We are a start-up that will place walking humanoid robots with research groups, who will teach them to walk and to copy a remote operator.
We request the design of a full-size, electrically driven, two-legged humanoid robot.

1. Build: adult proportions, about 1.65 m tall, at most 600 mm wide with its arms hanging, and at most 80 kg ready to walk.
2. Legs: walk, sidestep and turn on level, dry indoor floors; hold a squat with the knees bent 90° and rise from it. One leg must take a 2,400 N landing on its heel.
3. Copying: the arms follow the operator's hands and elbows. The trunk turns at least 35° each way over the hips, the head 70° each way on the trunk.
4. Arms: at least 500 mm from shoulder to tool face. Each holds 2 kg steadily anywhere in its reach, with the load's centre up to 50 mm beyond the face. Users bring their own tools, which fit four M3 threads on a 22 mm circle and a 3 mm pin on that circle, midway between two threads.
5. Operator's link: depth and wide-angle pictures of what lies ahead, speech from the robot, and a status light visible from either side.
6. Power: 30 minutes of walking on its own battery; also charges and runs from a cable. Never above 60 V DC.
7. Stopping: a stop on the robot and one on a hand-held pendant cut all drive power and leave the computers running. Users have an overhead gantry with a sling, from which the robot must also hang.
8. Start-up from any posture, without a homing movement.
9. No cables outside the limbs.
10. Service: a technician takes off an arm or a leg with hand tools, without opening a gear.
11. Ten robots a year. The first two must be with users within six months, and we expect changes after them.

**Design reasoning**

**What the brief comes down to**

- I design for 60 kg. A first tally of the pieces gives about 69 kg, an estimate still to be weighed, so I check the legs at 69.
- One-legged stance: the trunk (36 kg) hangs 120 mm from the standing hip's roll axis, the other leg (16 kg) 240 mm. (36 × 0.12 + 16 × 0.24) × 9.81 = 80 N m.
- Weight on the toes of one foot: 69 × 9.81 × 0.17 m = 115 N m at the ankle.
- Heel landing: 2,400 N, 50 mm behind the ankle, is 120 N m.

**Body and drives**

1. **Thirty axes.** Each leg has six, because a leg without yaw can't turn the robot. Each arm has seven: six would place a tool, but leave no freedom to copy the operator's elbow. The waist has yaw and roll, the neck yaw and pitch. The trunk leans forward at the hips, which saves a third waist drive. Ankle 78 mm, knee 418, hip roll 827 and shoulder 1,380 above the floor put the crown at 1,653 mm.

2. **Strain wave drives at hips, waist, shoulders and elbows.** The alternative is a low-ratio planetary drive. At 10:1 the 76 mm hip motor's 3.3 N m peak would give 33 N m, against the 80 needed. At 100:1 the drive is rated 67 N m, peak 157. Each leg stands alone for about half of a walk, so the gear's effective load, a cubic mean, is 80 × ∛0.5 = 64 N m, which leaves 3 for heavier arms. Three sizes cover 18 joints: eight of size 25 (hips, waist), six of size 17 (shoulder and upper arm, 31/70 N m) and four of size 14 (elbow and forearm, 10/36 N m).

3. **A ball screw at the knee.** A full squat takes about 82 N m (estimate), more than a size 25 drive's 67. A motor in the thigh turns a nut on a 14 × 4 mm screw: 2π × 1.6 N m / 4 mm × 0.9 = 2,260 N rated, and 5,800 N at the motor's 4.1 N m peak. The screw pulls on a pin 53 mm from the knee, placed so that the lever is longest at 60°. It gives 105 N m rated at 90° and at least 83 from 20° to full squat. A straight leg has only 45, where standing takes little. At peak the M10 screw end carries 5,800 / 58 mm² = 100 MPa.

4. **Two ball screws for each ankle.** A size 25 drive has a 102 mm flange on a foot 94 mm wide, and would add its weight where the leg swings fastest. Two small drives in the calf pitch the foot together and roll it when they move oppositely. Each gives 778 N rated and 2,400 peak. With the foot level the lever is 49.5 mm, and the pair gives 77 N m rated and 237 peak in pitch. At push-off about four fifths of that is left, so the 115 N m on the toes needs peak thrust. The heel landing takes 120 / 0.0495 / 2 = 1,210 N from each. Pitch and roll share this thrust, so their full torques aren't available together.

5. **Ends of travel.** A 10 mm steel pin across the shank stops the foot with the toes 26° up, one degree past the working range, before the screws reach the shank's neck. A washer on each screw's tail keeps it in its nut.

**Structure that can change after the second robot**

6. **Links milled from 7075-T6.** Castings would need patterns, and a change would mean new ones. The shank is a closed frame: shin in front of the ankle drives, spine behind, joined at knee and neck. The thigh's windows have inner corners of 9.5 mm or more, for an 18 mm cutter.

7. **Limbs held by cone-point set screws.** Axial screws would lie under the next link's drive. Four radial screws draw each hub onto the floor of its socket, and two of them drive it each way. At the hip's peak they carry 157 / 0.038 m / 2 = 2,070 N each.

8. **Waist.** Two 6 mm straps join turntable and roll ring. Screws in clearance holes could slip, so eight 5 mm dowels carry the trunk's moments.

**Power, cables and senses**

9. **Supply.** A 48 V, 10 Ah pack holds 480 Wh and reaches about 54.6 V when full. Braking energy above 57.5 V goes to two resistors on the torso's floor.

10. **Stop.** Button, pendant and the resistors' thermal switches lie in one loop that drops the contactor; the computers stay on. There are no brakes, so a stopped robot sinks into the sling. Two lifting eyes stand on the roof.

11. **Cables run through the joints.** Drive bores of 12 and 8 mm pass the power and fieldbus chains, one for each limb, from board to board. Open loops under the joint caps take the twist.

12. **Position without homing.** Rotary drives read code discs on rotor and output. Linear drives count motor turns without power.

13. **Wrist and head.** Bought hollow servos turn wrist, tool flange and neck; their output already has the required tool pattern. A belt lets the wrist's servo sit 90 mm up the forearm, but limits that axis to 2 N m steadily. The head holds a depth camera and two wide-angle cameras; loudspeakers and side lamps sit in the chest cover.

**Making**

- Limb links, pelvis and waist parts: milled 7075; the straps are cut from plate. Straps, turntable and ring are screwed together, then drilled and reamed as a set.
- Torso floor, roof, walls and ribs: 6061 plate.
- Drive housings, hubs and tubes: turned aluminium. Rotor shafts: turned steel with ground seats.
- Ankle crosses and clevises: milled steel. Knuckles: milled bronze, to run on hardened pins.
- Chest and back covers: 1.5 mm 5052, laser-cut and bent.
- Limb and head covers: PA12 printed from powder, mostly with 2 mm walls, so a change needs no mould.
- Bought: gears, motors, bearings, ball screws, servos, battery, computers, cameras.

**Assembly and service**

1. Build and run in each drive on the bench.
2. Fit the pelvis with its inertial unit, three drives and covers.
3. Tip the ankle drives into the calves, add crosses and feet, hang the knee drives in the thighs and pin on the shanks.
4. Join the legs to the hips, threading cables as the work goes on.
5. Add waist and torso, the chest and back covers, then arms, neck and head.
6. Set the joint zeros and test the stop loop. Covers come off again where a plug must be reached.

An arm comes off at four M8 set screws, a leg with its hip link at four M10. Their cable contacts are taken out of the plugs and drawn back through the bores. Changing a servo board needs soldering.

**Check against the brief**

1. Height 1,653 mm and width about 540 of the 600 mm, with the arms 5° out so that the wrists clear the hips: met. Mass: met at 60 kg, and at the 69 kg tally, of 80 allowed; to be weighed. The larger arm drives add to width and mass, so both are to be checked again.
2. Walking: to be tested. Squat at 90°: the knee has the torque, 105 N m against less than 82. The ankle ends at 25° and the hip at 87°, so the robot must lean its trunk and hold its arms forward to balance: to be worked out, since hip or ankle must bend further if that isn't enough. Landing: the ankle drives have the thrust, and the shank sees about 70 MPa by estimate; to be tested. To hold the pelvis level through it, the hip's roll drive would need 80 × 2,400 / (69 × 9.81) = 284 N m, above its 157 peak: how far the pelvis may dip, or how much larger that drive must be, is to be worked out before release. If landing and peak knee thrust coincide, each knee bearing takes (2,400 + 5,800) / 2 = 4,100 N, slightly above the usual static rating for its size. This is a weak spot. Larger 6302 bearings, rated about 5,400 N, must replace them, in wider bosses.
3. Trunk 42° and head 80° each way, for 35 and 70: met. Copying: to be tested.
4. Reach 564 mm, for 500, and tool pattern, four M3 and a 3 mm hole on 22 mm: met. Steady 2 kg: missed with the forearm level. The load takes 2 × 9.81 × 0.364 m = 7.1 of the elbow's 10 N m, which leaves enough for only 1.8 kg of forearm centred 160 mm out, and the forearm weighs more. The shoulder is also at its limit with the arm straight out. Both can hold for a short time on their peak torque. The elbow must get a size 17 drive, whose 31 N m leave 24 for the forearm. Shoulder pitch and roll then need larger ones too, to be worked out; all add mass and width. The wrist holds it: 1.6 of 2 N m.
5. Operator's link: missed as it stands. Cameras and loudspeakers are fitted, but no radio or outside network socket yet joins the computers to the operator. The vision computer must get a radio, with its aerial in the plastic head, clear of the aluminium torso. Pictures through the tinted windows: to be tested. Status light: seen from both sides, though a hanging arm hides about half of the lamp from straight beside.
6. Thirty minutes allows a mean of 960 W: to be tested. Charging and running from a cable: the socket is there, charger and supply are still to be chosen. They may give 12 A × 48 V = 576 W; if walking takes more, the pack drains, and the socket and its 15 A fuse must be larger ones. Below 60 V: the pack stays below it; under braking, to be tested.
7. Stop on the robot: met, its button drops the contactor before all six drive outlets. Pendant: its socket and loop are there, but the pendant itself is still to be chosen. Hanging: two M8 eyes, each rated 140 kg when pulled upright, carry the 69; the slings need a spreader bar to clear the head. We must supply pendant and bar with every robot.
8. No homing: met for the 24 joints with our own drives; the bought servos must be ordered with absolute output encoders.
9. Cables inside the limbs' outlines: met, though they can be seen through the opening at the back of the thigh, above the knee, and beside the neck's pitch servo.
10. Limb removal: met, with hex keys for the covers and four set screws, and a tool that frees the cable contacts from their plugs; every gear stays closed.
11. Nothing waits for moulds or castings; six months depends on when gears, motors and ball screws arrive, which their makers must be asked.

Other weak spots: a held full squat leaves 1 N m of the knee's rating, which the heavier arms will use up, so the knee's motor or lever must grow; and the shoulder fork sees about 360 MPa beside its set screws, an estimate still to be tested. That is 500 / 360 = 1.4 against yield at best, and a broken fork drops the arm: its wall there must be thicker, by an amount still to be worked out for the larger pitch drive's peak torque, which loads it harder.

**What is to be done next**

The model that follows has none of these changes yet.

1. Redraw elbow, shoulder and knee, choose the radio and draw it in with its aerial. Then work out mass and width again, and check the legs at that mass, the balance in a squat, and the hips in a landing. All this holds up the model's release.
2. Choose pendant, bar, charger and supply. They hold up delivery, but not the release.

design.py (build123d, millimetres) builds the pieces and their assembly, and ends with product, the parts list, where each made piece names the folder of its shop programs. Its other words: bodies: what moves as one, the first standing still; joins: how the copies of a body hold; joints: a tree, each at 0 in the pose drawn; loops: pins that close a linkage; couples: gears, screws, belts and cables; cables: drawn only; order: each copy with the way it comes from, and how far; show: about six seconds of the product at work; yearly: how many are made in a year; spec: the ratings, loads, sizes and flows of such a product; drives: what moves each axis; tools: tool points with their payload; balances: it walks, flies, swims or balances; tolerances: datums, sizes and fits that matter, by piece. Part 1 of 5:

FILE: design.py
"""Adult-size electric biped with thirty axes. X is the robot's left, Y its back, Z up."""

import math
from bisect import bisect
from collections import defaultdict
from functools import cache
from itertools import accumulate
from typing import NamedTuple

from build123d import *


# ---------------------------------------------------------------- skeleton, each axis from the one before
HIP_X = 120  # hip roll axis from the middle
HIP_PITCH = (100, 85)  # x and z of the pitch drive's output, from between the hips
HIP_CANT = 35  # the pitch axis points outward and down
HIP_YAW = 87  # roll axis down to the seam of the thigh
KNEE = (35, -322)  # y and z from that seam
ANKLE = (-12, -340)  # y and z from the knee
SOLE = 78  # ankle above the floor
WAIST_YAW = 211  # above the hips
WAIST_ROLL = 82
SHOULDER = (187, -15, 260)  # where pitch and roll cross, from the waist roll axis
SHOULDER_PITCH = 68  # from there in to the pitch drive's output
ARM_YAW = 157
ELBOW = (-21, -93)  # y and z from the arm's seam: the elbow is set forward
FOREARM_YAW = 103
WRIST = 180  # below the forearm's seam
NECK_Y, NECK_PITCH = -25, 36
SEAM = 1  # between links that turn on each other
COVER_GAP, COVER_WALL = 0.3, 2
LEAD_IN = -0.4  # as the third number of a corner: a chamfer
FIT, PRESS, BOND, CUT_PLAY = 0.04, 0.02, 0.05, 0.4  # on the diameter: play of a pilot, grip of a bearing seat, glue line, play in a laser-cut hole

CUT, ADD, KEEP = Mode.SUBTRACT, Mode.ADD, Mode.INTERSECT
PLAN, SIDE, FRONT = Plane.XY, Plane.YZ, Plane.XZ  # sketches in (x, y), (y, z) and (x, z); FRONT looks toward -y
HALF_TURN = Rot(0, 0, 180)
UPSIDE_DOWN = Rot(180, 0, 0)


# ---------------------------------------------------------------- sketches and features
def polar(radius, degrees):
    return radius * math.cos(math.radians(degrees)), radius * math.sin(math.radians(degrees))


def facing(origin, way, across=None):
    """A place whose z points along way."""
    return Plane(origin, across or ((0, 1, 0) if abs(way[1]) < 0.9 else (1, 0, 0)), way).location


def joined(runs):
    """The face inside a round of (start, middle of an arc or None, end), with straight lines between them."""
    edges = []
    for (a, middle, b), (c, _, _) in zip(runs, runs[1:] + runs[:1]):
        if (b - a).length > 1e-6:
            edges.append(Edge.make_line(a, b) if middle is None else Edge.make_three_point_arc(a, middle, b))
        if (c - b).length > 1e-6:
            edges.append(Edge.make_line(b, c))
    return Face(Wire(edges))


def outline(*corners):
    """A sketch through corners (u, v), (u, v, radius) or (u, v, -chamfer)."""
    points, runs = [Vector(c[0], c[1]) for c in corners], []
    for k, p in enumerate(points):
        size = corners[k][2] if len(corners[k]) > 2 else 0
        a, b = (points[k - 1] - p).normalized(), (points[(k + 1) % len(points)] - p).normalized()
        half = math.radians(a.get_angle(b)) / 2
        back = size / math.tan(half) if size > 0 else -size
        runs.append((p + a * back, p + (a + b).normalized() * (size / math.sin(half) - size) if size > 0 else None, p + b * back))
    return joined(runs)


def symmetric(*corners):
    """An outline from its right half."""
    return outline(*corners, *((-c[0], *c[1:]) for c in reversed(corners) if c[0]))


def panel(u0, v0, u1, v1, radius=0):
    return outline((u0, v0, radius), (u1, v0, radius), (u1, v1, radius), (u0, v1, radius))


def disc(d, u=0, v=0):
    return Face(Wire.make_circle(d / 2, Plane((u, v, 0))))


def hexagon(across):
    return outline(*(polar(across / math.sqrt(3), 60 * k) for k in range(6)))


def wrap(*circles):
    """A sketch like a belt, anticlockwise round circles (u, v, radius); a negative radius is a hollow, 0 a corner."""
    ways = []
    for (u, v, r), (p, q, s) in zip(circles, circles[1:] + circles[:1]):
        ways.append(math.degrees(math.atan2(q - v, p - u) - math.acos((r - s) / math.hypot(p - u, q - v))))
    runs = []
    for k, (u, v, r) in enumerate(circles):
        sweep = (ways[k] - ways[k - 1]) % 360 if r > 0 else -((ways[k - 1] - ways[k]) % 360)
        runs.append(tuple(Vector(u, v) + Vector(*polar(r, ways[k - 1] + sweep * share)) for share in (0, 0.5, 1)))
    return joined(runs)


def kidney(radius, r, middle, half):
    """A round-ended slot along a circle, half so many degrees to each side of its middle."""
    ends = [Vector(*polar(radius, middle + way * half)) for way in (-1, 1)]
    tips = [end + Vector(*polar(r, middle + way * (half + 90))) for end, way in zip(ends, (-1, 1))]
    outer, inner = ([Vector(*polar(radius + side * r, middle + way * half)) for way in (-1, 0, 1)] for side in (1, -1))
    return joined([outer, (outer[2], tips[1], inner[2]), inner[::-1], (inner[0], tips[0], outer[0])])


def prism(sketch, plane, start, end, mode=ADD):
    """Extrudes one sketch or several between two heights above a plane."""
    plane = plane if isinstance(plane, Plane) else Plane(plane)
    faces = [plane.offset(start) * face for face in (sketch if isinstance(sketch, list) else [sketch])]
    return extrude(faces, amount=end - start, dir=plane.z_dir, mode=mode)


def both_sides(sketch, plane, start, end, mode=ADD):
    prism(sketch, plane, start, end, mode)
    prism(sketch, plane, -end, -start, mode)


def turn(profile, place=Location(), mode=ADD):
    """Revolves corners (radius, z) about the z axis of a place."""
    plane = Plane(place)
    return revolve(place * (FRONT * outline(*profile)), Axis(plane.origin, plane.z_dir), mode=mode)


def sleeve(outside, bore, z0, z1, edge=0):
    return [(bore / 2, z0), (outside / 2, z0, edge), (outside / 2, z1, edge), (bore / 2, z1)]


def sections(rows, plane=PLAN, wall=0, count=20):
    """Sketches for a loft through rows (height, half width, from, to, fullness at from, fullness at to).
    Fullness 2 is an ellipse, 4 nearly square. They stand at even steps on curves that never overshoot the rows."""
    steps = [math.hypot(b[0] - a[0], max(abs(v - u) for u, v in zip(a[1:4], b[1:4]))) for a, b in zip(rows, rows[1:])]
    rates = [[(v - u) / h for u, v in zip(a, b)] for a, b, h in zip(rows, rows[1:], steps)]
    slopes = [rates[0], *([2 * p * q / (p + q) if p * q > 0 else 0 for p, q in zip(a, b)] for a, b in zip(rates, rates[1:])), rates[-1]]
    marks, faces = [0, *accumulate(steps)], []
    for i in range(count):
        k = min(bisect(marks, i * marks[-1] / (count - 1)), len(steps)) - 1
        h, t = steps[k], (i * marks[-1] / (count - 1) - marks[k]) / steps[k]
        ends = list(zip(rows[k], rows[k + 1], slopes[k], slopes[k + 1]))
        s, half, v0, v1, n0, n1 = ((1 + 2 * t) * (1 - t) ** 2 * a + t * (1 - t) ** 2 * h * p + t * t * (3 - 2 * t) * b + t * t * (t - 1) * h * q for a, b, p, q in ends)
        rise, *spread = (6 * t * (1 - t) * (b - a) / h + (1 - t) * (1 - 3 * t) * p + t * (3 * t - 2) * q for a, b, p, q in ends[:4])
        walls = [wall * min(math.hypot(1, rate / rise), 3) for rate in spread]
        half, v0, v1, points = half - walls[0], v0 + walls[1], v1 - walls[2], []
        for j in range(24):
            across, along = polar(1, 90 + 15 * j)
            n = n1 if along > 0 else n0
            reach = (abs(across) ** n + abs(along) ** n) ** (-1 / n)
            points.append((half * across * reach, (v0 + v1) / 2 + (v1 - v0) / 2 * along * reach, s))
        faces.append(plane * Face(Wire([Edge.make_spline(points, periodic=True, parameters=list(range(25)))])))
    return faces


@cache
def skin(rows, wall=0, along_y=False):
    """A sculpted body, or with a wall the room inside it."""
    with BuildPart() as body:
        loft(sections(rows, FRONT if along_y else PLAN, wall))
    return body.part


# ---------------------------------------------------------------- holes and screws
PITCH = {2: 0.4, 2.5: 0.45, 3: 0.5, 4: 0.7, 5: 0.8, 6: 1, 8: 1.25, 10: 1.5}
CLEARANCE = {2: 2.4, 2.5: 2.9, 2.9: 3.3, 3: 3.4, 4: 4.5, 5: 5.5, 6: 6.6, 8: 9}  # ISO 273
COUNTERBORE = {2.5: 5, 2.9: 6.5, 3: 6.5, 4: 8, 5: 10, 6: 11}
CAP, FLAT, BUTTON, TAPPING, CONE = "ISO4762", "ISO10642", "ISO7380", "TAPPING", "set screw with cone point DIN 914"
SCREW_NAMES = {CAP: "Cap screw", FLAT: "Countersunk screw", BUTTON: "Button screw", TAPPING: "Tapping screw", CONE: "Cone set screw"}
CONE_FLAT, CONE_SEAT, CONE_DRAW = {8: 2, 10: 2.5}, {8: 7.2, 10: 9.2}, 0.3  # across a cone's tip and its seat; how far the seat lies off its axis, each way
REAM_STOCK, REAM_ROOM = 0.25, 0.6  # a hole is drilled so much smaller and deeper than it is reamed
RUNNING = 0.03  # a reamer so much over size lets a ground pin turn


class Bore(NamedTuple):
    """A hole that runs from a place toward its -z. kind: drill, point (ends in the drill's cone), tap, ream, spot (flat bottom) or sink (90 degrees, below that depth)."""

    place: Location
    d: float
    depth: float
    kind: str = "drill"

    @property
    def core(self):
        """Diameter and depth of the tap drill."""
        return round(self.d - PITCH[self.d], 2), self.depth + 2 * PITCH[self.d]

    def solid(self):
        if self.kind == "sink":
            profile = [(self.d / 2, 0), (self.d / 2, -self.depth), (0, -self.depth - self.d / 2)][not self.depth:]
        elif self.kind == "tap":
            profile = [(self.d / 2, 0), (self.d / 2, -self.depth), (self.core[0] / 2, -self.depth), (self.core[0] / 2, -self.core[1]), (0, -self.core[1])]
        else:
            profile = [(self.d / 2, 0), (self.d / 2, -self.depth), (0, -self.depth - 0.3 * self.d * (self.kind == "point"))]
        return self.place * Solid.revolve(FRONT * outline((0, 0), *profile), 360, Axis.Z)


def drill(holes):
    for kind in sorted({hole.kind for hole in holes}):
        add([hole.solid() for hole in holes if hole.kind == kind], mode=CUT)


def moved(place, holes):
    return [hole._replace(place=place * hole.place) for hole in holes]


class Screws(NamedTuple):
    """A pattern of like screws; grip is what lies between head and thread. Those that go into metal are set with medium threadlocker."""

    standard: str
    d: float
    length: float
    grip: float
    seats: list

    def at(self, *places):
        return self._replace(seats=[place * seat for place in places for seat in self.seats])

    def clear(self, sunk=0):
        """Clearance holes, for heads that lie so far below the surface."""
        top, through = Pos(0, 0, sunk), [Bore(seat, CLEARANCE[self.d], self.grip + 0.5 * (sunk >= 1)) for seat in self.seats]
        if self.standard == FLAT:
            return [*through, *(Bore(seat * top, 2.24 * self.d + 0.2 * bool(sunk), sunk and sunk - 0.1, "sink") for seat in self.seats)]
        return [*through, *(Bore(seat * top, COUNTERBORE[self.d], sunk, "spot") for seat in self.seats if sunk)]

    def tapped(self):
        depth = self.length - self.grip
        if self.standard == TAPPING:
            return [Bore(seat * Pos(0, 0, -self.grip), 2.3, depth + 1.5) for seat in self.seats]
        return [Bore(seat * Pos(0, 0, -self.grip), self.d, math.ceil(2 * depth + 3 * PITCH[self.d]) / 2, "tap") for seat in self.seats]

    def bosses(self, d, start, end, mode=ADD):
        """Round bosses on the screws' axes, between two heights above the heads' seats."""
        return add([seat * Solid.make_cylinder(d / 2, end - start, PLAN.offset(start)) for seat in self.seats], mode=mode)


def on_circle(count, circle, z=0, first=0):
    return [Pos(*polar(circle / 2, first + 360 * k / count), z) for k in range(count)]


def radial(radius, z, *angles):
    return [Rot(0, 0, angle) * facing((radius, 0, z), (1, 0, 0)) for angle in angles]


def seam_sockets(radius, z, *angles):
    return [Bore(seat, 2.5, 1.5, "point") for seat in radial(radius, z, *angles)]


def on_side(x, *spots):
    """Seats at (y, z) that look outward, to the left or right."""
    return [facing((x, y, z), (math.copysign(1, x), 0, 0)) for y, z in spots]


def on_front(y, *spots, way=-1):
    return [facing((x, y, z), (0, way, 0)) for x, z in spots]


def on_top(z, *spots, way=1):
    return [facing((x, y, z), (0, 0, way), (1, 0, 0)) for x, y in spots]


def paired(*spots):
    return [(side * u, v) for u, v in spots for side in (1, -1)]


# ---------------------------------------------------------------- servo boards
class Board(NamedTuple):
    """A round board whose underside lies on a ledge. Its leads are soldered through it."""

    name: str
    across: float
    bore: float
    circle: float  # of its screws
    first: float  # the angle of one of them
    bridge: float  # radius on which the motor's leads arrive
    spread: float  # degrees from one to the next
    bus: tuple  # x and y of the right one of its two groups of bus leads
    code_disc: float  # diameter of the two that it reads, if it has a bore

    def screws(self):
        return Screws(CAP, 2, 5, BOARD, on_circle(3, self.circle, BOARD, self.first))

    def motor_leads(self):
        """The three phases, then the thermistor."""
        thermistor = polar(18.2, 251) if self is ANKLE_BOARD else polar(self.bridge, 270 if self.bore else 228)
        return [*(polar(self.bridge, angle) for angle in (90 + self.spread, 90, 90 - self.spread)), thermistor]


BOARD, LEDGE = 1.6, 6
LARGE_BOARD = Board("Large servo board", 66, 18, 59, 30, 22.5, 68, polar(22.5, -40), 34.5)
SMALL_BOARD = Board("Small servo board", 52, 12, 46, 30, 17.5, 60, polar(17.5, -30), 30)
KNEE_BOARD = Board("Knee servo board", 66, 0, 59, 90, 22.5, 68, (10, -12), 0)
ANKLE_BOARD = Board("Ankle servo board", 44, 0, 38, 90, 13, 80, (0, -14.5), 0)
CODE_GAP, CODE_DISC = 1.3, 1.5  # from the board to a code disc, whose sensor is 0.9 high; its thickness


LEAD_PADS = {2.5: (3, 5.2), 1: (1.75, 4.3), 0.1: (0.6, 2.7)}  # for a lead of so many mm2: its hole, and the room that its pad takes


def lead_row(radius, middle, *leads):
    """Leads (name, mm2) side by side along a circle: for each its mm2, radius and angle."""
    rooms = [2 * math.degrees(math.atan2(half := LEAD_PADS[size][1] / 2, radius - half)) for _, size in leads]
    return {name: (size, radius, middle + end - room / 2 - sum(rooms) / 2) for (name, size), end, room in zip(leads, accumulate(rooms), rooms)}


def board_leads(board):
    """The bus comes in on the right and goes on from the left, as do the thinner branches."""
    thick, radius = 2.5 if board.across == LARGE_BOARD.across else 1, math.hypot(*board.bus)
    right, *phases, thermistor = (math.degrees(math.atan2(y, x)) for x, y in (board.bus, *board.motor_leads()))
    incoming, high, low = (("low in", 0.1), ("minus in", thick), ("plus in", thick), ("high in", 0.1)), ("high on", 0.1), ("low on", 0.1)
    if board is ANKLE_BOARD:
        bus = lead_row(radius - 0.2, right, *incoming) | lead_row(radius + 3.7, right, low, high)
    elif board is KNEE_BOARD:
        bus = lead_row(radius, right, *incoming) | lead_row(radius, 180 - right, ("branch 1", 1), ("minus on", thick), ("branch 2", 1)) | lead_row(radius - 4.5, 180 - right, high, low)
    else:
        bus = lead_row(radius, right, *incoming) | lead_row(radius, 186 - right, high, ("plus on", thick), ("minus on", thick), low, ("branch 1", 1))
    return {name: (thick, board.bridge, angle) for name, angle in zip("UVW", phases)} | bus | lead_row(math.hypot(*board.motor_leads()[3]), thermistor, ("thermistor", 0.1), ("return", 0.1))


def make_servo_board(board):
    with BuildPart() as part:
        prism(disc(board.across), PLAN, 0, BOARD)
        if board.bore:
            prism(disc(board.bore), PLAN, 0, BOARD, CUT)
        prism([disc(LEAD_PADS[size][0], *polar(*place)) for size, *place in board_leads(board).values()], PLAN, 0, BOARD, CUT)
        drill([Bore(seat, 2.2, BOARD) for seat in board.screws().seats])
    return part.part


# ---------------------------------------------------------------- rotary drives, in three sizes
class Drive(NamedTuple):
    """A strain wave drive. Its output face is z = 0 and looks toward +z; depths count back from there."""

    size: int
    flange: float  # of the gear
    body: float  # gear's nose and motor housing
    output: float
    gear: float  # length
    bolt: float
    out_bolt: float
    out_circle: float
    stator: float
    stack: float  # stator's length over its windings
    rotor: float
    drum: float  # rotor's bore
    bearing: tuple  # name, bore, outside, width
    tube: float  # over the seat of its rear bearing
    hub: tuple  # diameter, height, size and height of its radial screws
    board: Board
    torque: tuple  # rated, peak
    grams: tuple  # gear, motor

    circle = property(lambda s: (s.flange + s.body) / 2)
    seat = property(lambda s: s.gear + PLATE_RIM + HOUSING_RIM)  # the face that bears on the link
    front_bearing = property(lambda s: s.gear - 0.5)
    winding = property(lambda s: s.front_bearing + s.bearing[3] + 1)
    wall = property(lambda s: s.winding + s.stack + 1)  # and the rear bearing
    back = property(lambda s: s.wall + s.bearing[3] + WAVE_WASHER + 1)
    ledge = property(lambda s: s.back + 5)  # under the board
    length = property(lambda s: s.ledge + BRACKET_TOP)
    passage = property(lambda s: TUBE_BORE[s.tube])
    pin = property(lambda s: 5 if s.out_bolt > 4 else 4)
    dowels = property(lambda s: on_circle(2, s.out_circle, 0, 90))  # a hub, which has a pilot, takes only the first
    board_at = property(lambda s: Pos(0, 0, -s.ledge) * UPSIDE_DOWN)

    def mounting(self):
        grip = GEAR_RIM + PLATE_RIM + HOUSING_RIM
        return Screws(CAP, self.bolt, 20, grip, on_circle(6, self.circle, GEAR_RIM - self.gear))

    def ties(self):
        return Screws(CAP, 3, 12, GEAR_RIM + PLATE_RIM, on_circle(2, self.circle, GEAR_RIM - self.gear, 30))

    def output_screws(self, grip):
        return Screws(CAP, self.out_bolt, {3: 10, 4: 12, 6: 16}[self.out_bolt], grip, on_circle(6, self.out_circle, grip))

    def board_screws(self):
        return bracket_screws(self.board).at(self.board_at)

    def hub_screws(self, length):
        """Tapped through the wall of the next link. Their cones bear on one flank of the hub's seats: all four wedge it onto the floor of its socket,
        and two turn it each way. Each advances until it bears, so link and hub need not match; the draw is 0.3, their scatter 0.1.
        They are tightened crosswise in three rounds, M8 to 16 N m and M10 to 30."""
        size = self.hub[2]
        tip = self.hub[0] / 2 - (CONE_SEAT[size] - CONE_FLAT[size]) / 2 + math.hypot(CONE_DRAW, CONE_DRAW)
        return Screws(CONE, size, length, 0, radial(tip + length, self.hub[3], *HUB_ANGLES))

    def hub_threads(self, radius):
        """For those screws, in a link that lies within this radius."""
        return [Bore(seat, self.hub[2], radius + 1 - self.hub[0] / 2, "tap") for seat in radial(radius, self.hub[3], *HUB_ANGLES)]


GEAR_RIM, PLATE_RIM, HOUSING_RIM, SPIGOT = 7, 2, 4, 2
GEAR_NOSE, OUTPUT_DEPTH, WAVE_WASHER, DOWEL_DEPTH = 2.5, 11, 0.5, 5
DOWEL_STAND, PIN_PLAY, PIN_LAND = DOWEL_DEPTH - 0.5, 0.02, 1  # how far a pin enters the output; it is so much under its hole there; width of a diamond pin's lands
GEAR_RATIO = 100
TUBE_BORE, TUBE_BEARINGS = {15: 12, 10: 8}, {15: ("ET2015", 15, 20, 3.5), 10: ("6700", 10, 15, 3)}
TUBE_BODY, TUBE_SEAT, TUBE_FLANGE, TUBE_RIM = 1, 2, 6, 1.5  # so much larger than at its bearing; thickness of the flange
DISC_SEAT, BRACKET_ARM, TUBE_END, BRACKET_TOP, BRACKET_LEG = 0.4, 5.2, 8.2, 10, 5  # heights over the board's underside; across a leg
SEAT_BOND = 0.02  # the front bearing's seat is so much over size, for retaining compound
DISC_PRESS, THIN_PRESS = 0.03, 0.01  # grip of the code disc, whose bore is H6, and of the thin bearing's seat; both also take retaining compound
LEAD_POCKET = {25: (25, 12, 5), 17: (19, 9, 4.5), 14: (19, 9, 4.5)}  # over the end winding: its radius and diameter, and the hole on to the board
POCKET_FLOOR = 2
BRACKET_ROOT = {15: 27, 10: 32}  # degrees from an arm to the middle of its fillet
B6802, B6804 = ("6802", 15, 24, 5), ("6804", 20, 32, 7)
D25 = Drive(25, 102, 82, 60, 28, 4, 6, 44, 76, 22, 46, 28, B6804, 15, (76, 14, 10, 8), LARGE_BOARD, (67, 157), (780, 400))
D17 = Drive(17, 80, 64, 46, 22, 3, 4, 34, 60, 18, 36, 22, B6802, 10, (62, 11, 8, 6.5), SMALL_BOARD, (31, 70), (370, 200))
D14 = Drive(14, 70, 54, 38, 20, 3, 3, 28, 50, 16, 30, 22, B6802, 10, (56, 11, 8, 6.5), SMALL_BOARD, (10, 36), (260, 120))
DRIVES = (D25, D17, D14)
HUB_GRIP = {25: 7.5, 17: 5, 14: 5}  # under the heads of the output's screws
HUB_ANGLES = (30, 150, 210, 330)


def housing_profile(d):
    _, _, outer, width = d.bearing
    mouth, pilot, barrel, lip = -d.gear - PLATE_RIM, d.body / 2 - FIT / 2, d.body / 2 - 0.3, outer / 2 - 1.5
    shoulder, rim, inner = -d.winding - d.stack + 3, d.board.across / 2 - 0.5, d.board.across / 2 - LEDGE
    return [(d.stator / 2, mouth, LEAD_IN), (d.flange / 2, mouth, LEAD_IN), (d.flange / 2, -d.seat, LEAD_IN), (pilot, -d.seat), (pilot, -d.seat - 5), (barrel, -d.seat - 6),
            (barrel, -d.wall - 3, -1), (rim, -d.wall - 3), (rim, -d.ledge, LEAD_IN), (inner, -d.ledge, LEAD_IN), (inner, -d.back), (lip, -d.back), (lip, -d.back + 1),
            (outer / 2, -d.back + 1), (outer / 2, -d.wall, LEAD_IN), (d.stator / 2 - 1, -d.wall), (d.stator / 2 - 1, shoulder), (d.stator / 2, shoulder)]


def housing_holes(d):
    """The motor's leads rise from the end winding into four pockets of the rear wall, and cross to their pads behind it, clear of the rotor."""
    (radius, across, hole), spots = LEAD_POCKET[d.size], d.board.motor_leads()
    leads = [Bore(Pos(Vector(x, -y).normalized() * radius) * Pos(0, 0, -d.wall), across, d.back - d.wall - POCKET_FLOOR, "spot") for x, y in spots]
    leads += [Bore(d.board_at * Pos(x, y, d.back - d.ledge), hole, POCKET_FLOOR + 0.5) for x, y in spots]
    through = [Bore(seat, CLEARANCE[d.bolt], HOUSING_RIM) for seat in on_circle(6, d.circle, -d.gear - PLATE_RIM)]
    return [*through, *d.ties().tapped(), *d.board_screws().tapped(), *leads]


def make_motor_housing(d):
    with BuildPart() as part:
        turn(housing_profile(d))
        drill(housing_holes(d))
    return part.part


def plate_profile(d):
    """The front bearing locates the rotor both ways against the wave generator's thrust: both its rings take high-strength retaining compound,
    which cures while the wave washer holds it against the lip. The rear bearing floats."""
    _, _, outer, width = d.bearing
    pilot, top, end = d.stator / 2 - FIT / 2, SPIGOT - d.gear, -d.front_bearing - width
    rear, seat = -d.gear - PLATE_RIM, (outer + SEAT_BOND) / 2
    return [(outer / 2 - 1.5, top), (pilot, top, LEAD_IN), (pilot, -d.gear), (d.flange / 2, -d.gear), (d.flange / 2, rear), (pilot, rear), (pilot, rear - SPIGOT, LEAD_IN),
            (outer / 2 + 3, rear - SPIGOT), (outer / 2 + 3, end), (seat, end, LEAD_IN), (seat, -d.front_bearing), (outer / 2 - 1.5, -d.front_bearing)]


def plate_holes(d):
    return [*(Bore(seat, CLEARANCE[d.bolt], PLATE_RIM) for seat in on_circle(6, d.circle, -d.gear)), *(Bore(seat, CLEARANCE[3], PLATE_RIM) for seat in on_circle(2, d.circle, -d.gear, 30))]


def make_bearing_plate(d):
    with BuildPart() as part:
        turn(plate_profile(d))
        drill(plate_holes(d))
    return part.part


def shaft_profile(d):
    _, bore, _, width = d.bearing
    seat, end, collar = bore / 2 + 0.005, bore / 2 - 0.5, bore / 2 + 1.3  # k5 under the bearings
    front, rear, hollow = -d.front_bearing - width, -d.wall, (d.tube + TUBE_BODY) / 2 + 0.25
    return [(hollow, -OUTPUT_DEPTH - 1), (end + PRESS, -OUTPUT_DEPTH - 1, LEAD_IN), (end + PRESS, 3 - d.gear), (seat, 3 - d.gear, -0.2), (seat, front), (collar, front), (collar, front - 1),
            (d.drum / 2 - BOND / 2, front - 1, LEAD_IN), (d.drum / 2 - BOND / 2, rear + 4), (d.drum / 2 + 1, rear + 4), (d.drum / 2 + 1, rear + 1), (collar, rear + 1), (collar, rear),
            (seat, rear), (seat, -d.back - 0.5, -0.2), (end - BOND / 2, -d.back - 0.5), (end - BOND / 2, -d.back - 3.5, LEAD_IN), (hollow, -d.back - 3.5)]


def shaft_seats(d):
    """The ground seats of wave generator and bearings: diameter, from, to."""
    points = [point[:2] for point in shaft_profile(d)]
    return [(round(2 * r, 3), low, high) for (r, high), (same, low) in zip(points, points[1:]) if r == same and abs(r - d.bearing[1] / 2 + 0.25) < 0.26 and high - low > 4]


def make_rotor_shaft(d):
    with BuildPart() as part:
        turn(shaft_profile(d))
    return part.part


def tube_profile(d):
    """Pressed into the output up to its flange, which the hub or cheek then traps. The code disc is pressed against its shoulder, and its end runs in a ball bearing."""
    r, end, shoulder, disc_end = d.tube / 2, -d.ledge - TUBE_END, -d.ledge - DISC_SEAT, -d.ledge - BOARD - CODE_GAP - CODE_DISC
    body, seat, flange = r + TUBE_BODY / 2, r + (TUBE_SEAT + PRESS) / 2, r + TUBE_FLANGE / 2
    return [(d.passage / 2, 0, LEAD_IN), (flange, 0), (flange, -TUBE_RIM), (seat, -TUBE_RIM), (seat, -OUTPUT_DEPTH, -0.3), (body, -OUTPUT_DEPTH), (body, shoulder),
            (r + DISC_PRESS / 2, shoulder), (r + DISC_PRESS / 2, disc_end), (r - 0.005, disc_end - 0.3), (r - 0.005, end, -0.2), (d.passage / 2, end, LEAD_IN)]


def make_cable_tube(d):
    """Turns with the output, and carries its code disc back to the board."""
    with BuildPart() as part:
        turn(tube_profile(d))
    return part.part


def bracket_screws(board):
    return Screws(CAP, 2, 12, TUBE_END, on_circle(3, board.circle, TUBE_END, board.first))


def make_tube_bracket(d):
    """Stands on the board, whose underside is z = 0. It holds the tube's rear bearing, and behind that a nylon guide that takes the drag of the cables.
    It centres itself on the tube before its screws are tightened."""
    (_, _, outer, _), screws, leg = TUBE_BEARINGS[d.tube], bracket_screws(d.board), BRACKET_LEG / 2
    arms = [circle for k in range(3) for angle in [d.board.first + 120 * k] for circle in (
        (*polar(outer / 2 + 7.2, angle - BRACKET_ROOT[d.tube]), -5), (*polar(d.board.circle / 2, angle), leg), (*polar(outer / 2 + 7.2, angle + BRACKET_ROOT[d.tube]), -5), (0, 0, outer / 2 + 2))]
    with BuildPart() as part:
        prism(wrap(*arms), PLAN, BRACKET_ARM, TUBE_END)
        screws.bosses(BRACKET_LEG, BOARD - TUBE_END, 0)
        prism(disc(outer + 3), PLAN, TUBE_END, BRACKET_TOP)
        prism(disc(outer - THIN_PRESS), PLAN, 0, TUBE_END, CUT)
        prism(disc(outer - 2), PLAN, 0, BRACKET_TOP, CUT)
        drill(screws._replace(grip=TUBE_END - BOARD, seats=on_top(BOARD, *((seat.position.X, seat.position.Y) for seat in screws.seats), way=-1)).clear())
    return part.part


def hub_profile(d):
    across, height, *_ = d.hub
    return [(d.passage / 2 + 2, 0, LEAD_IN), (d.output / 2 + FIT / 2, 0), (d.output / 2 + FIT / 2, -1.5, LEAD_IN), (across / 2 - FIT / 2, -1.5, LEAD_IN),
            (across / 2 - FIT / 2, height, -0.6), (d.passage / 2 + 2, height, -2)]


def hub_holes(d):
    grip, (across, _, size, height) = HUB_GRIP[d.size], d.hub
    seats = [seat * Pos(CONE_DRAW * (-1) ** k, -CONE_DRAW, 0) for k, seat in enumerate(radial(across / 2, height, *HUB_ANGLES))]
    sides = [hole for seat in seats for hole in (Bore(seat, CONE_FLAT[size], size / 2), Bore(seat, CONE_SEAT[size], 0, "sink"))]
    return [*d.output_screws(grip).clear(d.hub[1] - grip), Bore(Pos(0, 0, d.hub[1]) * d.dowels[0], d.pin, d.hub[1], "ream"), *sides]


def make_output_hub(d):
    with BuildPart() as part:
        turn(hub_profile(d))
        drill(hub_holes(d))
    return part.part


SHROUD_LIP, SHROUD_WALL = 2, 3


def shroud_profile(d):
    """Covers a gear that stands proud of its frame; the drive's own screws clamp its lip."""
    inside, lip = d.flange / 2 + 0.15, GEAR_RIM - d.gear
    return [(d.body / 2 + 0.2, lip), (inside, lip), (inside, 0.5 - d.seat, LEAD_IN), (d.flange / 2 + SHROUD_WALL, 0.5 - d.seat, LEAD_IN), (d.flange / 2 + SHROUD_WALL, -SEAM, -0.8),
            (inside, -SEAM, LEAD_IN), (inside, lip + SHROUD_LIP), (d.body / 2 + 0.2, lip + SHROUD_LIP)]


def shroud_holes(d):
    lip = GEAR_RIM - d.gear + SHROUD_LIP
    return [*(Bore(seat, CLEARANCE[d.bolt], SHROUD_LIP) for seat in on_circle(6, d.circle, lip)), *(Bore(seat, 6, SHROUD_LIP) for seat in on_circle(2, d.circle, lip, 30))]


def make_gear_shroud(d):
    with BuildPart() as part:
        turn(shroud_profile(d))
        drill(shroud_holes(d))
    return part.part


def cut_drive_seat(d, place, depth, mouth=None):
    """The counterbore for a drive's flange, and the H7 bore behind it, to a depth behind the output."""
    mouth = (mouth or d.flange + 0.6) / 2
    turn([(0, 0), (mouth, 0), (mouth, -d.seat), (d.body / 2, -d.seat, LEAD_IN), (d.body / 2, -depth), (0, -depth)], place, CUT)


def cut_hub_socket(d, place):
    """H7 socket of the link that a hub carries."""
    turn([(0, -2), (d.hub[0] / 2 + 2, -2), (d.hub[0] / 2 + 2, 0), (d.hub[0] / 2, 0, -0.6), (d.hub[0] / 2, d.hub[1]), (0, d.hub[1])], place, CUT)


# ---------------------------------------------------------------- a drive between the two cheeks of a fork
class Fork(NamedTuple):
    """In the drive's own coordinates. One cheek is screwed to the output, the other carries a hollow trunnion."""

    drive: Drive
    span: float  # between the cheeks
    cheek: float
    cap: float

    recess = property(lambda s: s.cap - 21)
    web = property(lambda s: HUB_GRIP[s.drive.size])  # left of a cheek under its recess
    far = property(lambda s: Pos(0, 0, -s.span) * UPSIDE_DOWN)  # inner face of the idle cheek

    def idler_screws(self):
        return Screws(FLAT, 3, 12, IDLER - 0.2, on_circle(4, self.drive.circle, -SEAM - 0.2, 45))

    def trunnion_screws(self):
        return Screws(FLAT, 3, self.web + 3 if self.web == 5 else 10, TRUNNION_RIM, on_circle(3, self.drive.bearing[1] + 14, self.web + TRUNNION_RIM, 90))

    def cap_screws(self):
        return Screws(FLAT, 2.5, 8, CAP_RIM, on_circle(4, self.cap - 12, self.cheek + CAP_RIM, 45))

    def drum_holes(self):
        return [*self.drive.mounting().tapped(), *self.idler_screws().at(self.far).tapped()]

    def driven_holes(self):
        """A round pin and a diamond pin centre the cheek on the output, in line with the trunnion."""
        return [*self.drive.output_screws(self.web).clear(), *(Bore(Pos(0, 0, self.web) * place, self.drive.pin, self.web, "ream") for place in self.drive.dowels)]

    def idle_holes(self):
        return [Bore(self.far * Pos(0, 0, self.web), self.drive.bearing[1], self.web, "ream"), *self.trunnion_screws().at(self.far).tapped()]

    def cheek_holes(self):
        return [*self.driven_holes(), *self.idle_holes(), *self.cap_screws().at(Location(), self.far).tapped()]


IDLER, TRUNNION_RIM, CAP_RIM, DRUM_POCKET, FORK_FLARE = 7, 3, 2.5, 7.5, (4, 1.5)
HIP_FORK, WAIST_FORK = Fork(D25, 98, 14, 106), Fork(D25, 123, 14, 90)
SHOULDER_FORK, ELBOW_FORK = Fork(D17, 86, 16, 92), Fork(D14, 76, 11, 75)


def cut_drum_seats(fork, place, pockets=(0, 90, 180, 270)):
    """In the link that holds the drive: its seat, the counterbore of the idler plate, and pockets between that plate's screws."""
    d = fork.drive
    cut_drive_seat(d, place, fork.span)
    turn(sleeve(d.flange, 0, -SEAM - IDLER, 0), place * fork.far, CUT)
    circle = d.flange / 2 - 1.5 - DRUM_POCKET
    prism([kidney(circle, DRUM_POCKET, angle, 45 - round(math.degrees((DRUM_POCKET + 3.5) / circle))) for angle in pockets], place * fork.far, d.seat + 12 - fork.span, 0, CUT)


def cut_cheek_recesses(fork, place):
    for side in (place, place * fork.far):
        turn(sleeve(fork.recess, 0, fork.web, fork.cheek + 1), side, CUT)


def cut_fork_mouth(fork, plane, tip):
    """Flares the cheeks toward their tips, which lie so far along the second axis of a plane, to lead the drum in."""
    inner, (length, depth) = fork.span / 2, FORK_FLARE
    prism(symmetric((inner - depth, tip - 2 * length), (inner + 2 * depth, tip + length)), plane, -fork.cap / 2, fork.cap / 2, CUT)


def idler_profile(d):
    outer, width = d.bearing[2] - PRESS, d.bearing[3]
    face, rim = -SEAM, d.flange / 2 - FIT * (2 if d is D25 else 0.5)  # the largest counterbore is milled, the others are bored
    back = face - max(IDLER, width + 1.5)
    boss = [(outer / 2 + 3, face - IDLER), (outer / 2 + 3, back)] if back < face - IDLER else []
    return [(outer / 2, face, LEAD_IN), (rim, face, LEAD_IN), (rim, face - IDLER, LEAD_IN), *boss, (outer / 2 - 1.5, back), (outer / 2 - 1.5, face - width), (outer / 2, face - width)]


def idler_holes(fork):
    lightening = [Bore(seat, 0.5 * (fork.drive.body - fork.drive.bearing[2]) - 8, IDLER) for seat in on_circle(8, (fork.drive.body + fork.drive.bearing[2]) / 2 + 2, -SEAM, 22.5)]
    return [*fork.idler_screws().clear(0.2), *lightening]


def make_idler_plate(fork):
    with BuildPart() as part:
        turn(idler_profile(fork.drive))
        drill(idler_holes(fork))
    return part.part


def trunnion_profile(fork):
    _, bore, _, width = fork.drive.bearing
    top, end = fork.web + TRUNNION_RIM, -SEAM - width
    return [(bore / 2 - 3, top, -2), (bore / 2 + 11.5, top, LEAD_IN), (bore / 2 + 11.5, fork.web), (bore / 2 - 0.005, fork.web), (bore / 2 - 0.005, end, -0.6), (bore / 2 - 3, end, -1)]


def make_trunnion(fork):
    with BuildPart() as part:
        turn(trunnion_profile(fork))
        drill(fork.trunnion_screws().clear())
    return part.part


def make_joint_cap(fork):
    """A slightly crowned cap, hollow over the cable."""
    r, top = fork.cap / 2, fork.cheek + CAP_RIM
    with BuildPart() as part:
        turn([(0, top + 2.5), (r / 3, top + 2.5, r * r / 12), (r - 10, top), (r, top, 1.5), (r, fork.cheek), (fork.recess / 2, fork.cheek), (r / 3, top + 0.5), (0, top + 0.5)])
        if fork is not HIP_FORK:
            turn(sleeve(19, 17, top + 2, top + 3), mode=CUT)
        drill(fork.cap_screws().clear())
    return part.part


# ---------------------------------------------------------------- linear drives of knee and ankle
class Strut(NamedTuple):
    """A motor that turns a ball nut. It hangs from a pivot at z = 0, and its screw runs toward -z; depths count down.
    The pins at its two ends keep housing and screw from turning."""

    name: str
    stator: float
    stack: float
    rotor: float
    drum: float
    wall: float
    cap: tuple  # depths of its top, of the housing's rim, and of its ledge
    bolts: tuple  # number and length of the cap's screws, which carry the thrust along their axes
    bearing: tuple
    mouth: float  # where the housing ends, and the nut's body begins
    screw: tuple  # diameter, lead, length, size and length of the threaded end
    nut: tuple  # thread, pitch and length of its nose, diameter and length of its body
    flats: float  # across the hexagon of the sleeve
    stop: tuple  # the washer on the screw's tail: thread, outside, thickness
    board: Board
    end: float  # from the screw's shoulder to the middle of its pin
    grams: tuple  # motor, ball screw
    torque: tuple  # of the motor: rated, peak

    outside = property(lambda s: s.stator + 2 * s.wall)
    flange = property(lambda s: s.stator + 9)
    nose = property(lambda s: s.bearing[2] + 2 * s.wall)
    winding = property(lambda s: s.cap[2] + WINDING_ROOM)
    step = property(lambda s: s.winding + s.stack + 1)  # floor of the motor's room
    rear_bearing = property(lambda s: s.step + 1)
    land = property(lambda s: (s.rear_bearing + s.bearing[3], s.mouth - s.bearing[3]))  # between the two bearings
    tail = property(lambda s: s.cap[2] + BOARD + MAGNET_GAP)  # the sleeve's upper end
    hollow = property(lambda s: s.stop[1] + 2)
    longest = property(lambda s: s.mouth - s.nut[2] + s.screw[2] + s.end)  # from pin to pin, when the washer meets the nut
    board_at = property(lambda s: Pos(0, 0, -s.cap[2]) * UPSIDE_DOWN)

    def cap_screws(self):
        count, length = self.bolts
        return Screws(CAP, 2.5, length, self.cap[1] - self.cap[0], on_circle(count, (self.flange + self.stator) / 2, -self.cap[0], 180 / count))

    def board_screws(self):
        return self.board.screws().at(self.board_at)

    def stop_screw(self):
        size, _, thick = self.stop
        return Screws(BUTTON, size, 2 * size, thick, [Pos(0, 0, self.screw[2] + thick)])


STRUT_FLANGE, CAP_POCKET, WINDING_ROOM, MAGNET_GAP, MAGNET_CUP, HEXAGON_LENGTH, PRELOAD = 10, 3, 9, 2.7, 3, 7, 0.02
KNEE_STRUT = Strut("Knee", 68, 38, 42, 28, 3, (-8, 8, 11), (8, 22), ("7906", 30, 47, 9), 124, (14, 4, 124, 10, 10), (24, 1.5, 10, 33, 25), 24, (6, 17, 3), KNEE_BOARD, 24, (570, 280), (1.6, 4.1))
ANKLE_STRUT = Strut("Ankle", 45, 34, 27, 19, 2.2, (7, 11, 14), (6, 10), ("71804", 20, 32, 7), 115, (10, 4, 166, 8, 10), (16, 1, 9, 23, 25), 17, (4, 12, 1.6), ANKLE_BOARD, 20, (225, 135), (0.55, 1.7))
STRUTS = (KNEE_STRUT, ANKLE_STRUT)


def strut_housing_profile(s):
    """The outer rings of the two bearings stand back to back against its land."""
    shoulder, seat, rim, (upper, lower) = -s.winding - s.stack + 3, (s.bearing[2] - PRESS) / 2, -s.cap[1], s.land
    return [(s.stator / 2, rim, LEAD_IN), (s.flange / 2, rim, LEAD_IN), (s.flange / 2, rim - STRUT_FLANGE, LEAD_IN), (s.outside / 2, rim - STRUT_FLANGE), (s.outside / 2, -s.step - 4, -2),
            (s.nose / 2, -s.step - 4, 1), (s.nose / 2, -s.mouth, LEAD_IN), (seat, -s.mouth, LEAD_IN), (seat, -lower), (seat - 1.5, -lower), (seat - 1.5, -upper), (seat, -upper), (seat, -s.step, LEAD_IN),
            (s.stator / 2 - 1, -s.step), (s.stator / 2 - 1, shoulder), (s.stator / 2, shoulder)]


def make_strut_housing(s):
    with BuildPart() as part:
        turn(strut_housing_profile(s))
        drill(s.cap_screws().tapped())
    return part.part


def strut_cap_profile(s):
    """The motor's leads are threaded through the board as the cap goes on, and are soldered and trimmed from above: the knee's cap is a ring, the ankle's has windows."""
    top, rim, ledge = (-depth for depth in s.cap)
    inner, spigot = s.board.across / 2 - LEDGE, s.stator / 2 - FIT / 2
    middle, edge = (21, LEAD_IN) if s is KNEE_STRUT else (0, 0)
    return [(middle, ledge + CAP_POCKET), (middle, top, edge), (s.flange / 2, top, edge), (s.flange / 2, rim), (spigot, rim), (spigot, ledge, LEAD_IN), (inner, ledge), (inner, ledge + CAP_POCKET)]


def make_knee_drive_cap(s):
    sides, seat = radial(s.flange / 2, 0, 0, 180), s.flange / 2 - TRUNNION_HEAD + TRUNNION_SCREW[1]
    with BuildPart() as part:
        turn(strut_cap_profile(s))
        drill([*s.cap_screws().clear(), *s.board_screws().tapped(), *(Bore(side, 8, 19, "tap") for side in sides), *(Bore(side, 10, seat, "spot") for side in sides)])
    return part.part


PIVOT_BUSH = (10, 12, 10, 18, 1)  # bore, outside, length, diameter and thickness of its flange
TRUNNION_SCREW, TRUNNION_HEAD = (10, 16, 8, 10, 15), 50.1  # shoulder, its length, thread, its length, head; where that head lies, from the middle of the thigh
KNUCKLE, KNUCKLE_PLAY = (12, 16, 12), 0.1  # its room along the cross pin and along the small pin, and the distance between the two pins
CROSS_PIN, SMALL_PIN, CLEVIS_CHEEK = 10, 6, 4
CLEVIS_HALF, CLEVIS_ROUND = KNUCKLE[1] / 2 + CLEVIS_CHEEK, 6.5
CLEVIS_HOLES = [Bore(*on_front(-CLEVIS_HALF, (0, 0)), SMALL_PIN - PRESS, 2 * CLEVIS_HALF, "ream")]


def make_ankle_drive_cap(s):
    """Two webs span it, and are the clevis by which the drive hangs. Every pad of the board lies under a window: two phases between the webs, the bus and the thermistor behind them, the third phase before."""
    (top, _, ledge), reach, inner = s.cap, s.stator / 2 - 4, KNUCKLE[1] / 2
    with BuildPart() as part:
        turn(strut_cap_profile(s))
        both_sides(wrap((0, 0, CLEVIS_ROUND), (-reach, 3 - top, 0), (-reach, -top, 0), (reach, -top, 0), (reach, 3 - top, 0)), FRONT, inner, CLEVIS_HALF)
        prism([panel(-16.5, -inner, 16.5, inner, 5), symmetric((10.5, CLEVIS_HALF, 2.1), (8, 20.3, 4)), panel(-6, -16.6, 6, -CLEVIS_HALF, 2.1)], PLAN, -ledge, -top, CUT)
        drill([*s.cap_screws().clear(), *s.board_screws().tapped(), *CLEVIS_HOLES])
    return part.part


def make_ankle_clevis():
    """On the end of the ball screw; its pin lies at the origin."""
    top, floor = ANKLE_STRUT.end, KNUCKLE[0] / 2 + 3.2
    with BuildPart() as part:
        prism(wrap((0, 0, CLEVIS_ROUND), (CLEVIS_ROUND, top, 0), (-CLEVIS_ROUND, top, 0)), FRONT, -CLEVIS_HALF, CLEVIS_HALF)
        prism(symmetric((CLEVIS_HALF, -10), (CLEVIS_HALF, floor + 2), (CLEVIS_ROUND, top)), SIDE, -10, 10, KEEP)
        prism(panel(-KNUCKLE[1] / 2, -12, KNUCKLE[1] / 2, floor, 3.1), SIDE, -10, 10, CUT)
        drill([*CLEVIS_HOLES, Bore(Pos(0, 0, top), ANKLE_STRUT.screw[3], top - floor, "tap")])
    return part.part


def make_ankle_knuckle():
    """Two pins at right angles, as in a universal joint: it lets the drive swing and lean, but not turn. The cross pin lies at the origin."""
    x, y, drop = (KNUCKLE[0] - KNUCKLE_PLAY) / 2, (KNUCKLE[1] - KNUCKLE_PLAY) / 2, KNUCKLE[2]
    with BuildPart() as part:
        prism(wrap((0, 0, y), (-y, -drop - y, 0), (y, -drop - y, 0)), SIDE, -x, x)
        prism(wrap((0, -drop, x), (x, drop, 0), (-x, drop, 0)), FRONT, -drop, drop, KEEP)
        drill([Bore(*on_side(x, (0, 0)), CROSS_PIN + RUNNING, 2 * x, "ream"), Bore(*on_front(-y, (0, -drop)), SMALL_PIN + RUNNING, 2 * y, "ream")])
    return part.part


def strut_spacer_profile(s, stock=0):
    """Between the inner rings. It is ground shorter than the measured land of its housing, so that the ball nut, screwed home, preloads the pair."""
    return sleeve(s.bearing[1] + 3.2, s.bearing[1] + 0.1, PRELOAD - s.land[1] - stock, stock - s.land[0], -0.2 - stock)


def make_strut_spacer(s):
    with BuildPart() as part:
        turn(strut_spacer_profile(s))
    return part.part


def strut_sleeve_profile(s):
    """Carries the sensor's magnet and the motor's rotor above, and the ball nut below. It ends short of the lower bearing's face, on which the nut bears."""
    seat, collar, drum, end = s.bearing[1] / 2 - 0.005, s.bearing[1] / 2 + 1.6, s.drum / 2 - BOND / 2, 0.5 - s.mouth
    (size, pitch, length, *_), hollow = s.nut, s.hollow / 2
    return [(hollow + 0.5, -s.tail), (drum, -s.tail, LEAD_IN), (drum, -s.step + 4), (collar, -s.step + 4, -0.2), (collar, -s.rear_bearing), (seat, -s.rear_bearing), (seat, end, LEAD_IN),
            (size / 2, end), (size / 2, end + length + 3), ((size - pitch) / 2, end + length + 3), ((size - pitch) / 2, end + length + 8), (hollow, end + length + 8),
            (hollow, -s.tail - MAGNET_CUP), (hollow + 0.5, -s.tail - MAGNET_CUP)]


def make_strut_sleeve(s):
    """A socket holds it by the hexagon, through the empty stator, while the ball nut is tightened: the knee's to 35 N m, the ankle's to 12. The rotor goes on afterwards."""
    with BuildPart() as part:
        turn(strut_sleeve_profile(s))
        with BuildPart(mode=CUT):
            prism(disc(2 * s.flats), PLAN, -s.tail - HEXAGON_LENGTH, 0)
            prism(hexagon(s.flats), PLAN, -s.mouth, 0, CUT)
    return part.part


KNEE_EYE, KNEE_EYE_WIDTH, KNEE_PIN = 24, 17, 10
KNEE_EYE_HOLES = [Bore(facing((KNEE_EYE_WIDTH / 2, 0, 0), (1, 0, 0)), 12, KNEE_EYE_WIDTH, "ream"), Bore(Pos(0, 0, KNEE_STRUT.end), 10, 12.5, "tap")]


def make_knee_eye():
    with BuildPart() as part:
        prism(wrap((0, 0, KNEE_EYE / 2), (6.5, KNEE_STRUT.end - 2, 2), (-6.5, KNEE_STRUT.end - 2, 2)), SIDE, -KNEE_EYE_WIDTH / 2, KNEE_EYE_WIDTH / 2)
        drill(KNEE_EYE_HOLES)
    return part.part


# ---------------------------------------------------------------- the bought servo of wrists and neck
SERVO_BODY, SERVO_FLANGE, SERVO_OUTPUT, SERVO_BORE = 40, 52, 30, 7
SERVO_PROUD, SERVO_SEAT, SERVO_LENGTH = 4, 7, 40
SERVO_SCREWS = Screws(CAP, 2.5, 8, SERVO_SEAT - SERVO_PROUD, on_circle(4, 46, -SERVO_PROUD, 45))


def servo_output_screws(grip, length, standard=CAP):
    return Screws(standard, 3, length, grip, on_circle(4, 22, grip, 45))


# ---------------------------------------------------------------- pelvis; its origin lies between the hip roll axes
def canted(along, across=0):
    """(x, z) of a point that lies so far out along the left hip's pitch axis from its output, and so far above it."""
    return tuple(p + a + b for p, a, b in zip(HIP_PITCH, polar(along, -HIP_CANT), polar(across, 90 - HIP_CANT)))


HIP_PITCH_AT = facing((HIP_PITCH[0], 0, HIP_PITCH[1]), (polar(1, -HIP_CANT)[0], 0, polar(1, -HIP_CANT)[1]))
WAIST_YAW_AT = Pos(0, 0, WAIST_YAW)
PELVIS_DRIVES = (HIP_PITCH_AT, HALF_TURN * HIP_PITCH_AT, WAIST_YAW_AT)
PELVIS_HALF, PELVIS_WALL, PELVIS_SEAT = 54, 7, 8
PELVIS_LOW, PELVIS_HIGH = canted(-D25.seat, -PELVIS_HALF), canted(-D25.seat, PELVIS_HALF)
PELVIS_TOP = (PELVIS_HALF, WAIST_YAW - D25.seat)
PELVIS_SLOPE = Vector(PELVIS_TOP[1] - PELVIS_HIGH[1], 0, PELVIS_HIGH[0] - PELVIS_TOP[0]).normalized()
PELVIS_SPOT = Vector((PELVIS_HIGH[0] + PELVIS_TOP[0]) / 2, -16, (PELVIS_HIGH[1] + PELVIS_TOP[1]) / 2)
PELVIS_COVER_SCREWS = Screws(BUTTON, 3, 16, 11, [
    *(facing(Vector(side * p.X, p.Y, p.Z), (side * PELVIS_SLOPE.X, 0, PELVIS_SLOPE.Z)) for side in (1, -1) for p in [PELVIS_SPOT + PELVIS_SLOPE * 11]),
    *on_top(PELVIS_LOW[1] - 11, (0, -36), way=-1)])
IMU_AT, IMU_SIZE = Pos(0, 0, PELVIS_LOW[1] + PELVIS_WALL), (44, 34, 13)
IMU_SCREWS = Screws(CAP, 3, 8, 3, on_top(3, *paired((18, 0))))

PELVIS_HOLES = [*(hole._replace(depth=PELVIS_SEAT + 2) for hole in D25.mounting().at(*PELVIS_DRIVES).tapped()), *PELVIS_COVER_SCREWS.at(Location(), HALF_TURN).tapped(), *IMU_SCREWS.at(IMU_AT).tapped()]


def make_pelvis_frame():
    """A six-sided tube; three of its walls carry drives."""
    inner = -D25.seat - PELVIS_SEAT
    with BuildPart() as part:
        prism(symmetric(PELVIS_LOW, PELVIS_HIGH, PELVIS_TOP), FRONT, -PELVIS_HALF, PELVIS_HALF)
        prism(symmetric((74, -PELVIS_HALF - 2), (108, -14), (108, 14), (74, PELVIS_HALF + 2)), PLAN, 0, WAIST_YAW, KEEP)
        prism(symmetric((34, PELVIS_LOW[1] + PELVIS_WALL, 10), (*canted(inner, PELVIS_HALF - 8), 8), (PELVIS_HALF - 4, PELVIS_TOP[1] - PELVIS_SEAT, 10)), FRONT, -60, 60, CUT)
        for place in PELVIS_DRIVES:
            cut_drive_seat(D25, place, D25.seat + PELVIS_SEAT + 6)
        drill(PELVIS_HOLES)
    return part.part


PELVIS_RIM = -28  # the rim round each drum, along its axis
PELVIS_BOWL = ((24, 34, -58, 58, 3, 3), (36, 50, -76, 76, 2.8, 2.8), (70, 80, -96, 96, 2.4, 2.4), (115, 108, -106, 106, 2.2, 2.2), (215, 130, -110, 110, 2.2, 2.2))
PELVIS_CROWN = ((20, 210, -186, 186, 2.3, 2.3), (216, 92, -66, 66, 2.3, 2.3))
PELVIS_LID, WAIST_NECK = 213, 62


def pelvis_body(wall):
    with BuildPart() as body:
        add(skin(PELVIS_BOWL, wall))
        add(skin(PELVIS_CROWN, wall), mode=KEEP)
        prism(symmetric(canted(PELVIS_RIM - wall, -100), (*canted(PELVIS_RIM - wall, 66 - wall), 6), (66 - wall / 2, PELVIS_LID - wall, 6)), FRONT, -130, 130, KEEP)
        prism(panel(-130, PELVIS_BOWL[0][0] + wall + 0.5, 130, 220), SIDE, -130, 130, KEEP)
    return body.part


def make_pelvis_cover():
    """The front half; the same piece turned round is the back"""
    with BuildPart() as part:
        add(pelvis_body(0))
        with BuildPart(mode=CUT):
            add(pelvis_body(2.5))
            PELVIS_COVER_SCREWS.bosses(11, -11, 30, CUT)
        for place in PELVIS_DRIVES[:2]:
            turn(sleeve(D25.flange + 2 * SHROUD_WALL + 2, 0, -D25.seat, 20), place, CUT)
        prism(disc(WAIST_NECK + 5), WAIST_YAW_AT, -10, 10, CUT)
        prism(panel(-150, 0, 150, 250), FRONT, -150, COVER_GAP / 2, CUT)
        drill(PELVIS_COVER_SCREWS.clear(28))
    return part.part


# ---------------------------------------------------------------- hip; the origin of link and fork lies on the roll axis
HIP_ROLL_AT = facing((0, -HIP_FORK.span / 2, 0), (0, -1, 0))
HIP_SOCKET_AT = Pos(-HIP_X, 0, 0) * HIP_PITCH_AT
HIP_DRUM, HIP_FLAT, HIP_HALF = 54.5, 57, HIP_FORK.span / 2 - SEAM
HIP_LINK_SCREWS = D25.hub_screws(16).at(HIP_SOCKET_AT)
HIP_PLATE_SCREWS = Screws(FLAT, 3, 10, 5, on_side(HIP_FLAT + 5, (0, 11), (0, 40)))
HIP_CABLE_WAY = facing((-8, 0, 77), (-8, -26, 42))
HIP_LINK_HOLES = [*moved(HIP_SOCKET_AT, D25.hub_threads(HIP_DRUM)), *moved(HIP_ROLL_AT, HIP_FORK.drum_holes()), *HIP_PLATE_SCREWS.tapped(), Bore(HIP_CABLE_WAY * Pos(0, 0, 6), 10, 62)]


def make_hip_link():
    end = canted(20, HIP_DRUM + 2)
    with BuildPart() as part:
        turn(sleeve(2 * HIP_DRUM - 1, 0, 0, 130, -0.8), HIP_SOCKET_AT)
        prism(disc(2 * HIP_DRUM), FRONT, -70, 70)
        fillet(edges().filter_by(GeomType.BSPLINE), 3.5)
        prism(outline((HIP_FLAT, 2), (HIP_FLAT, 54, 24), (end[0] - HIP_X, end[1]), (0, 140), (-70, 60), (-70, 2)), FRONT, -HIP_HALF, HIP_HALF, KEEP)
        prism(disc(2 * HIP_DRUM), FRONT, -HIP_HALF, HIP_HALF)
        cut_hub_socket(D25, HIP_SOCKET_AT)
        turn(sleeve(40, 0, 0, D25.hub[1] + 8), HIP_SOCKET_AT, CUT)
        prism(panel(-27, -8, 27, 31, 17), HIP_SOCKET_AT, 0, 46, CUT)
        cut_drum_seats(HIP_FORK, HIP_ROLL_AT)
        drill(HIP_LINK_HOLES)
    return part.part


def make_hip_plate():
    """The grey guard on the outside of the hip."""
    with BuildPart() as part:
        prism(panel(-30, 3, 30, 48, 8), SIDE, HIP_FLAT, HIP_FLAT + 5)
        chamfer(part.faces().sort_by(Axis.X)[-1].edges(), 2)
        drill(HIP_PLATE_SCREWS.clear())
    return part.part


THIGH_TOP = 138  # across the seam
HIP_YAW_AT = Pos(0, 0, -HIP_YAW) * Rot(0, 0, 90)
HIP_FORK_SCREWS = D25.hub_screws(30).at(HIP_YAW_AT)
HIP_CHEEK = HIP_FORK.span / 2 + HIP_FORK.cheek
HIP_FORK_PLUGS = Screws(BUTTON, 6, 6, 0, radial(THIGH_TOP / 2 - 2, 11 - HIP_YAW, 90, 270))  # through one of their holes the harness is helped round its corner
HIP_FORK_HOLES = [*(Bore(seat * Pos(0, 0, 2), 13, 2, "spot") for seat in HIP_FORK_PLUGS.seats), *HIP_FORK_PLUGS.tapped(),
                  *moved(HIP_YAW_AT, D25.hub_threads(THIGH_TOP / 2)), *moved(HIP_ROLL_AT, HIP_FORK.cheek_holes()), Bore(facing((0, HIP_CHEEK - 6.5, -HIP_YAW + 22), (0, 0, -1)), 8, 42, "spot")]
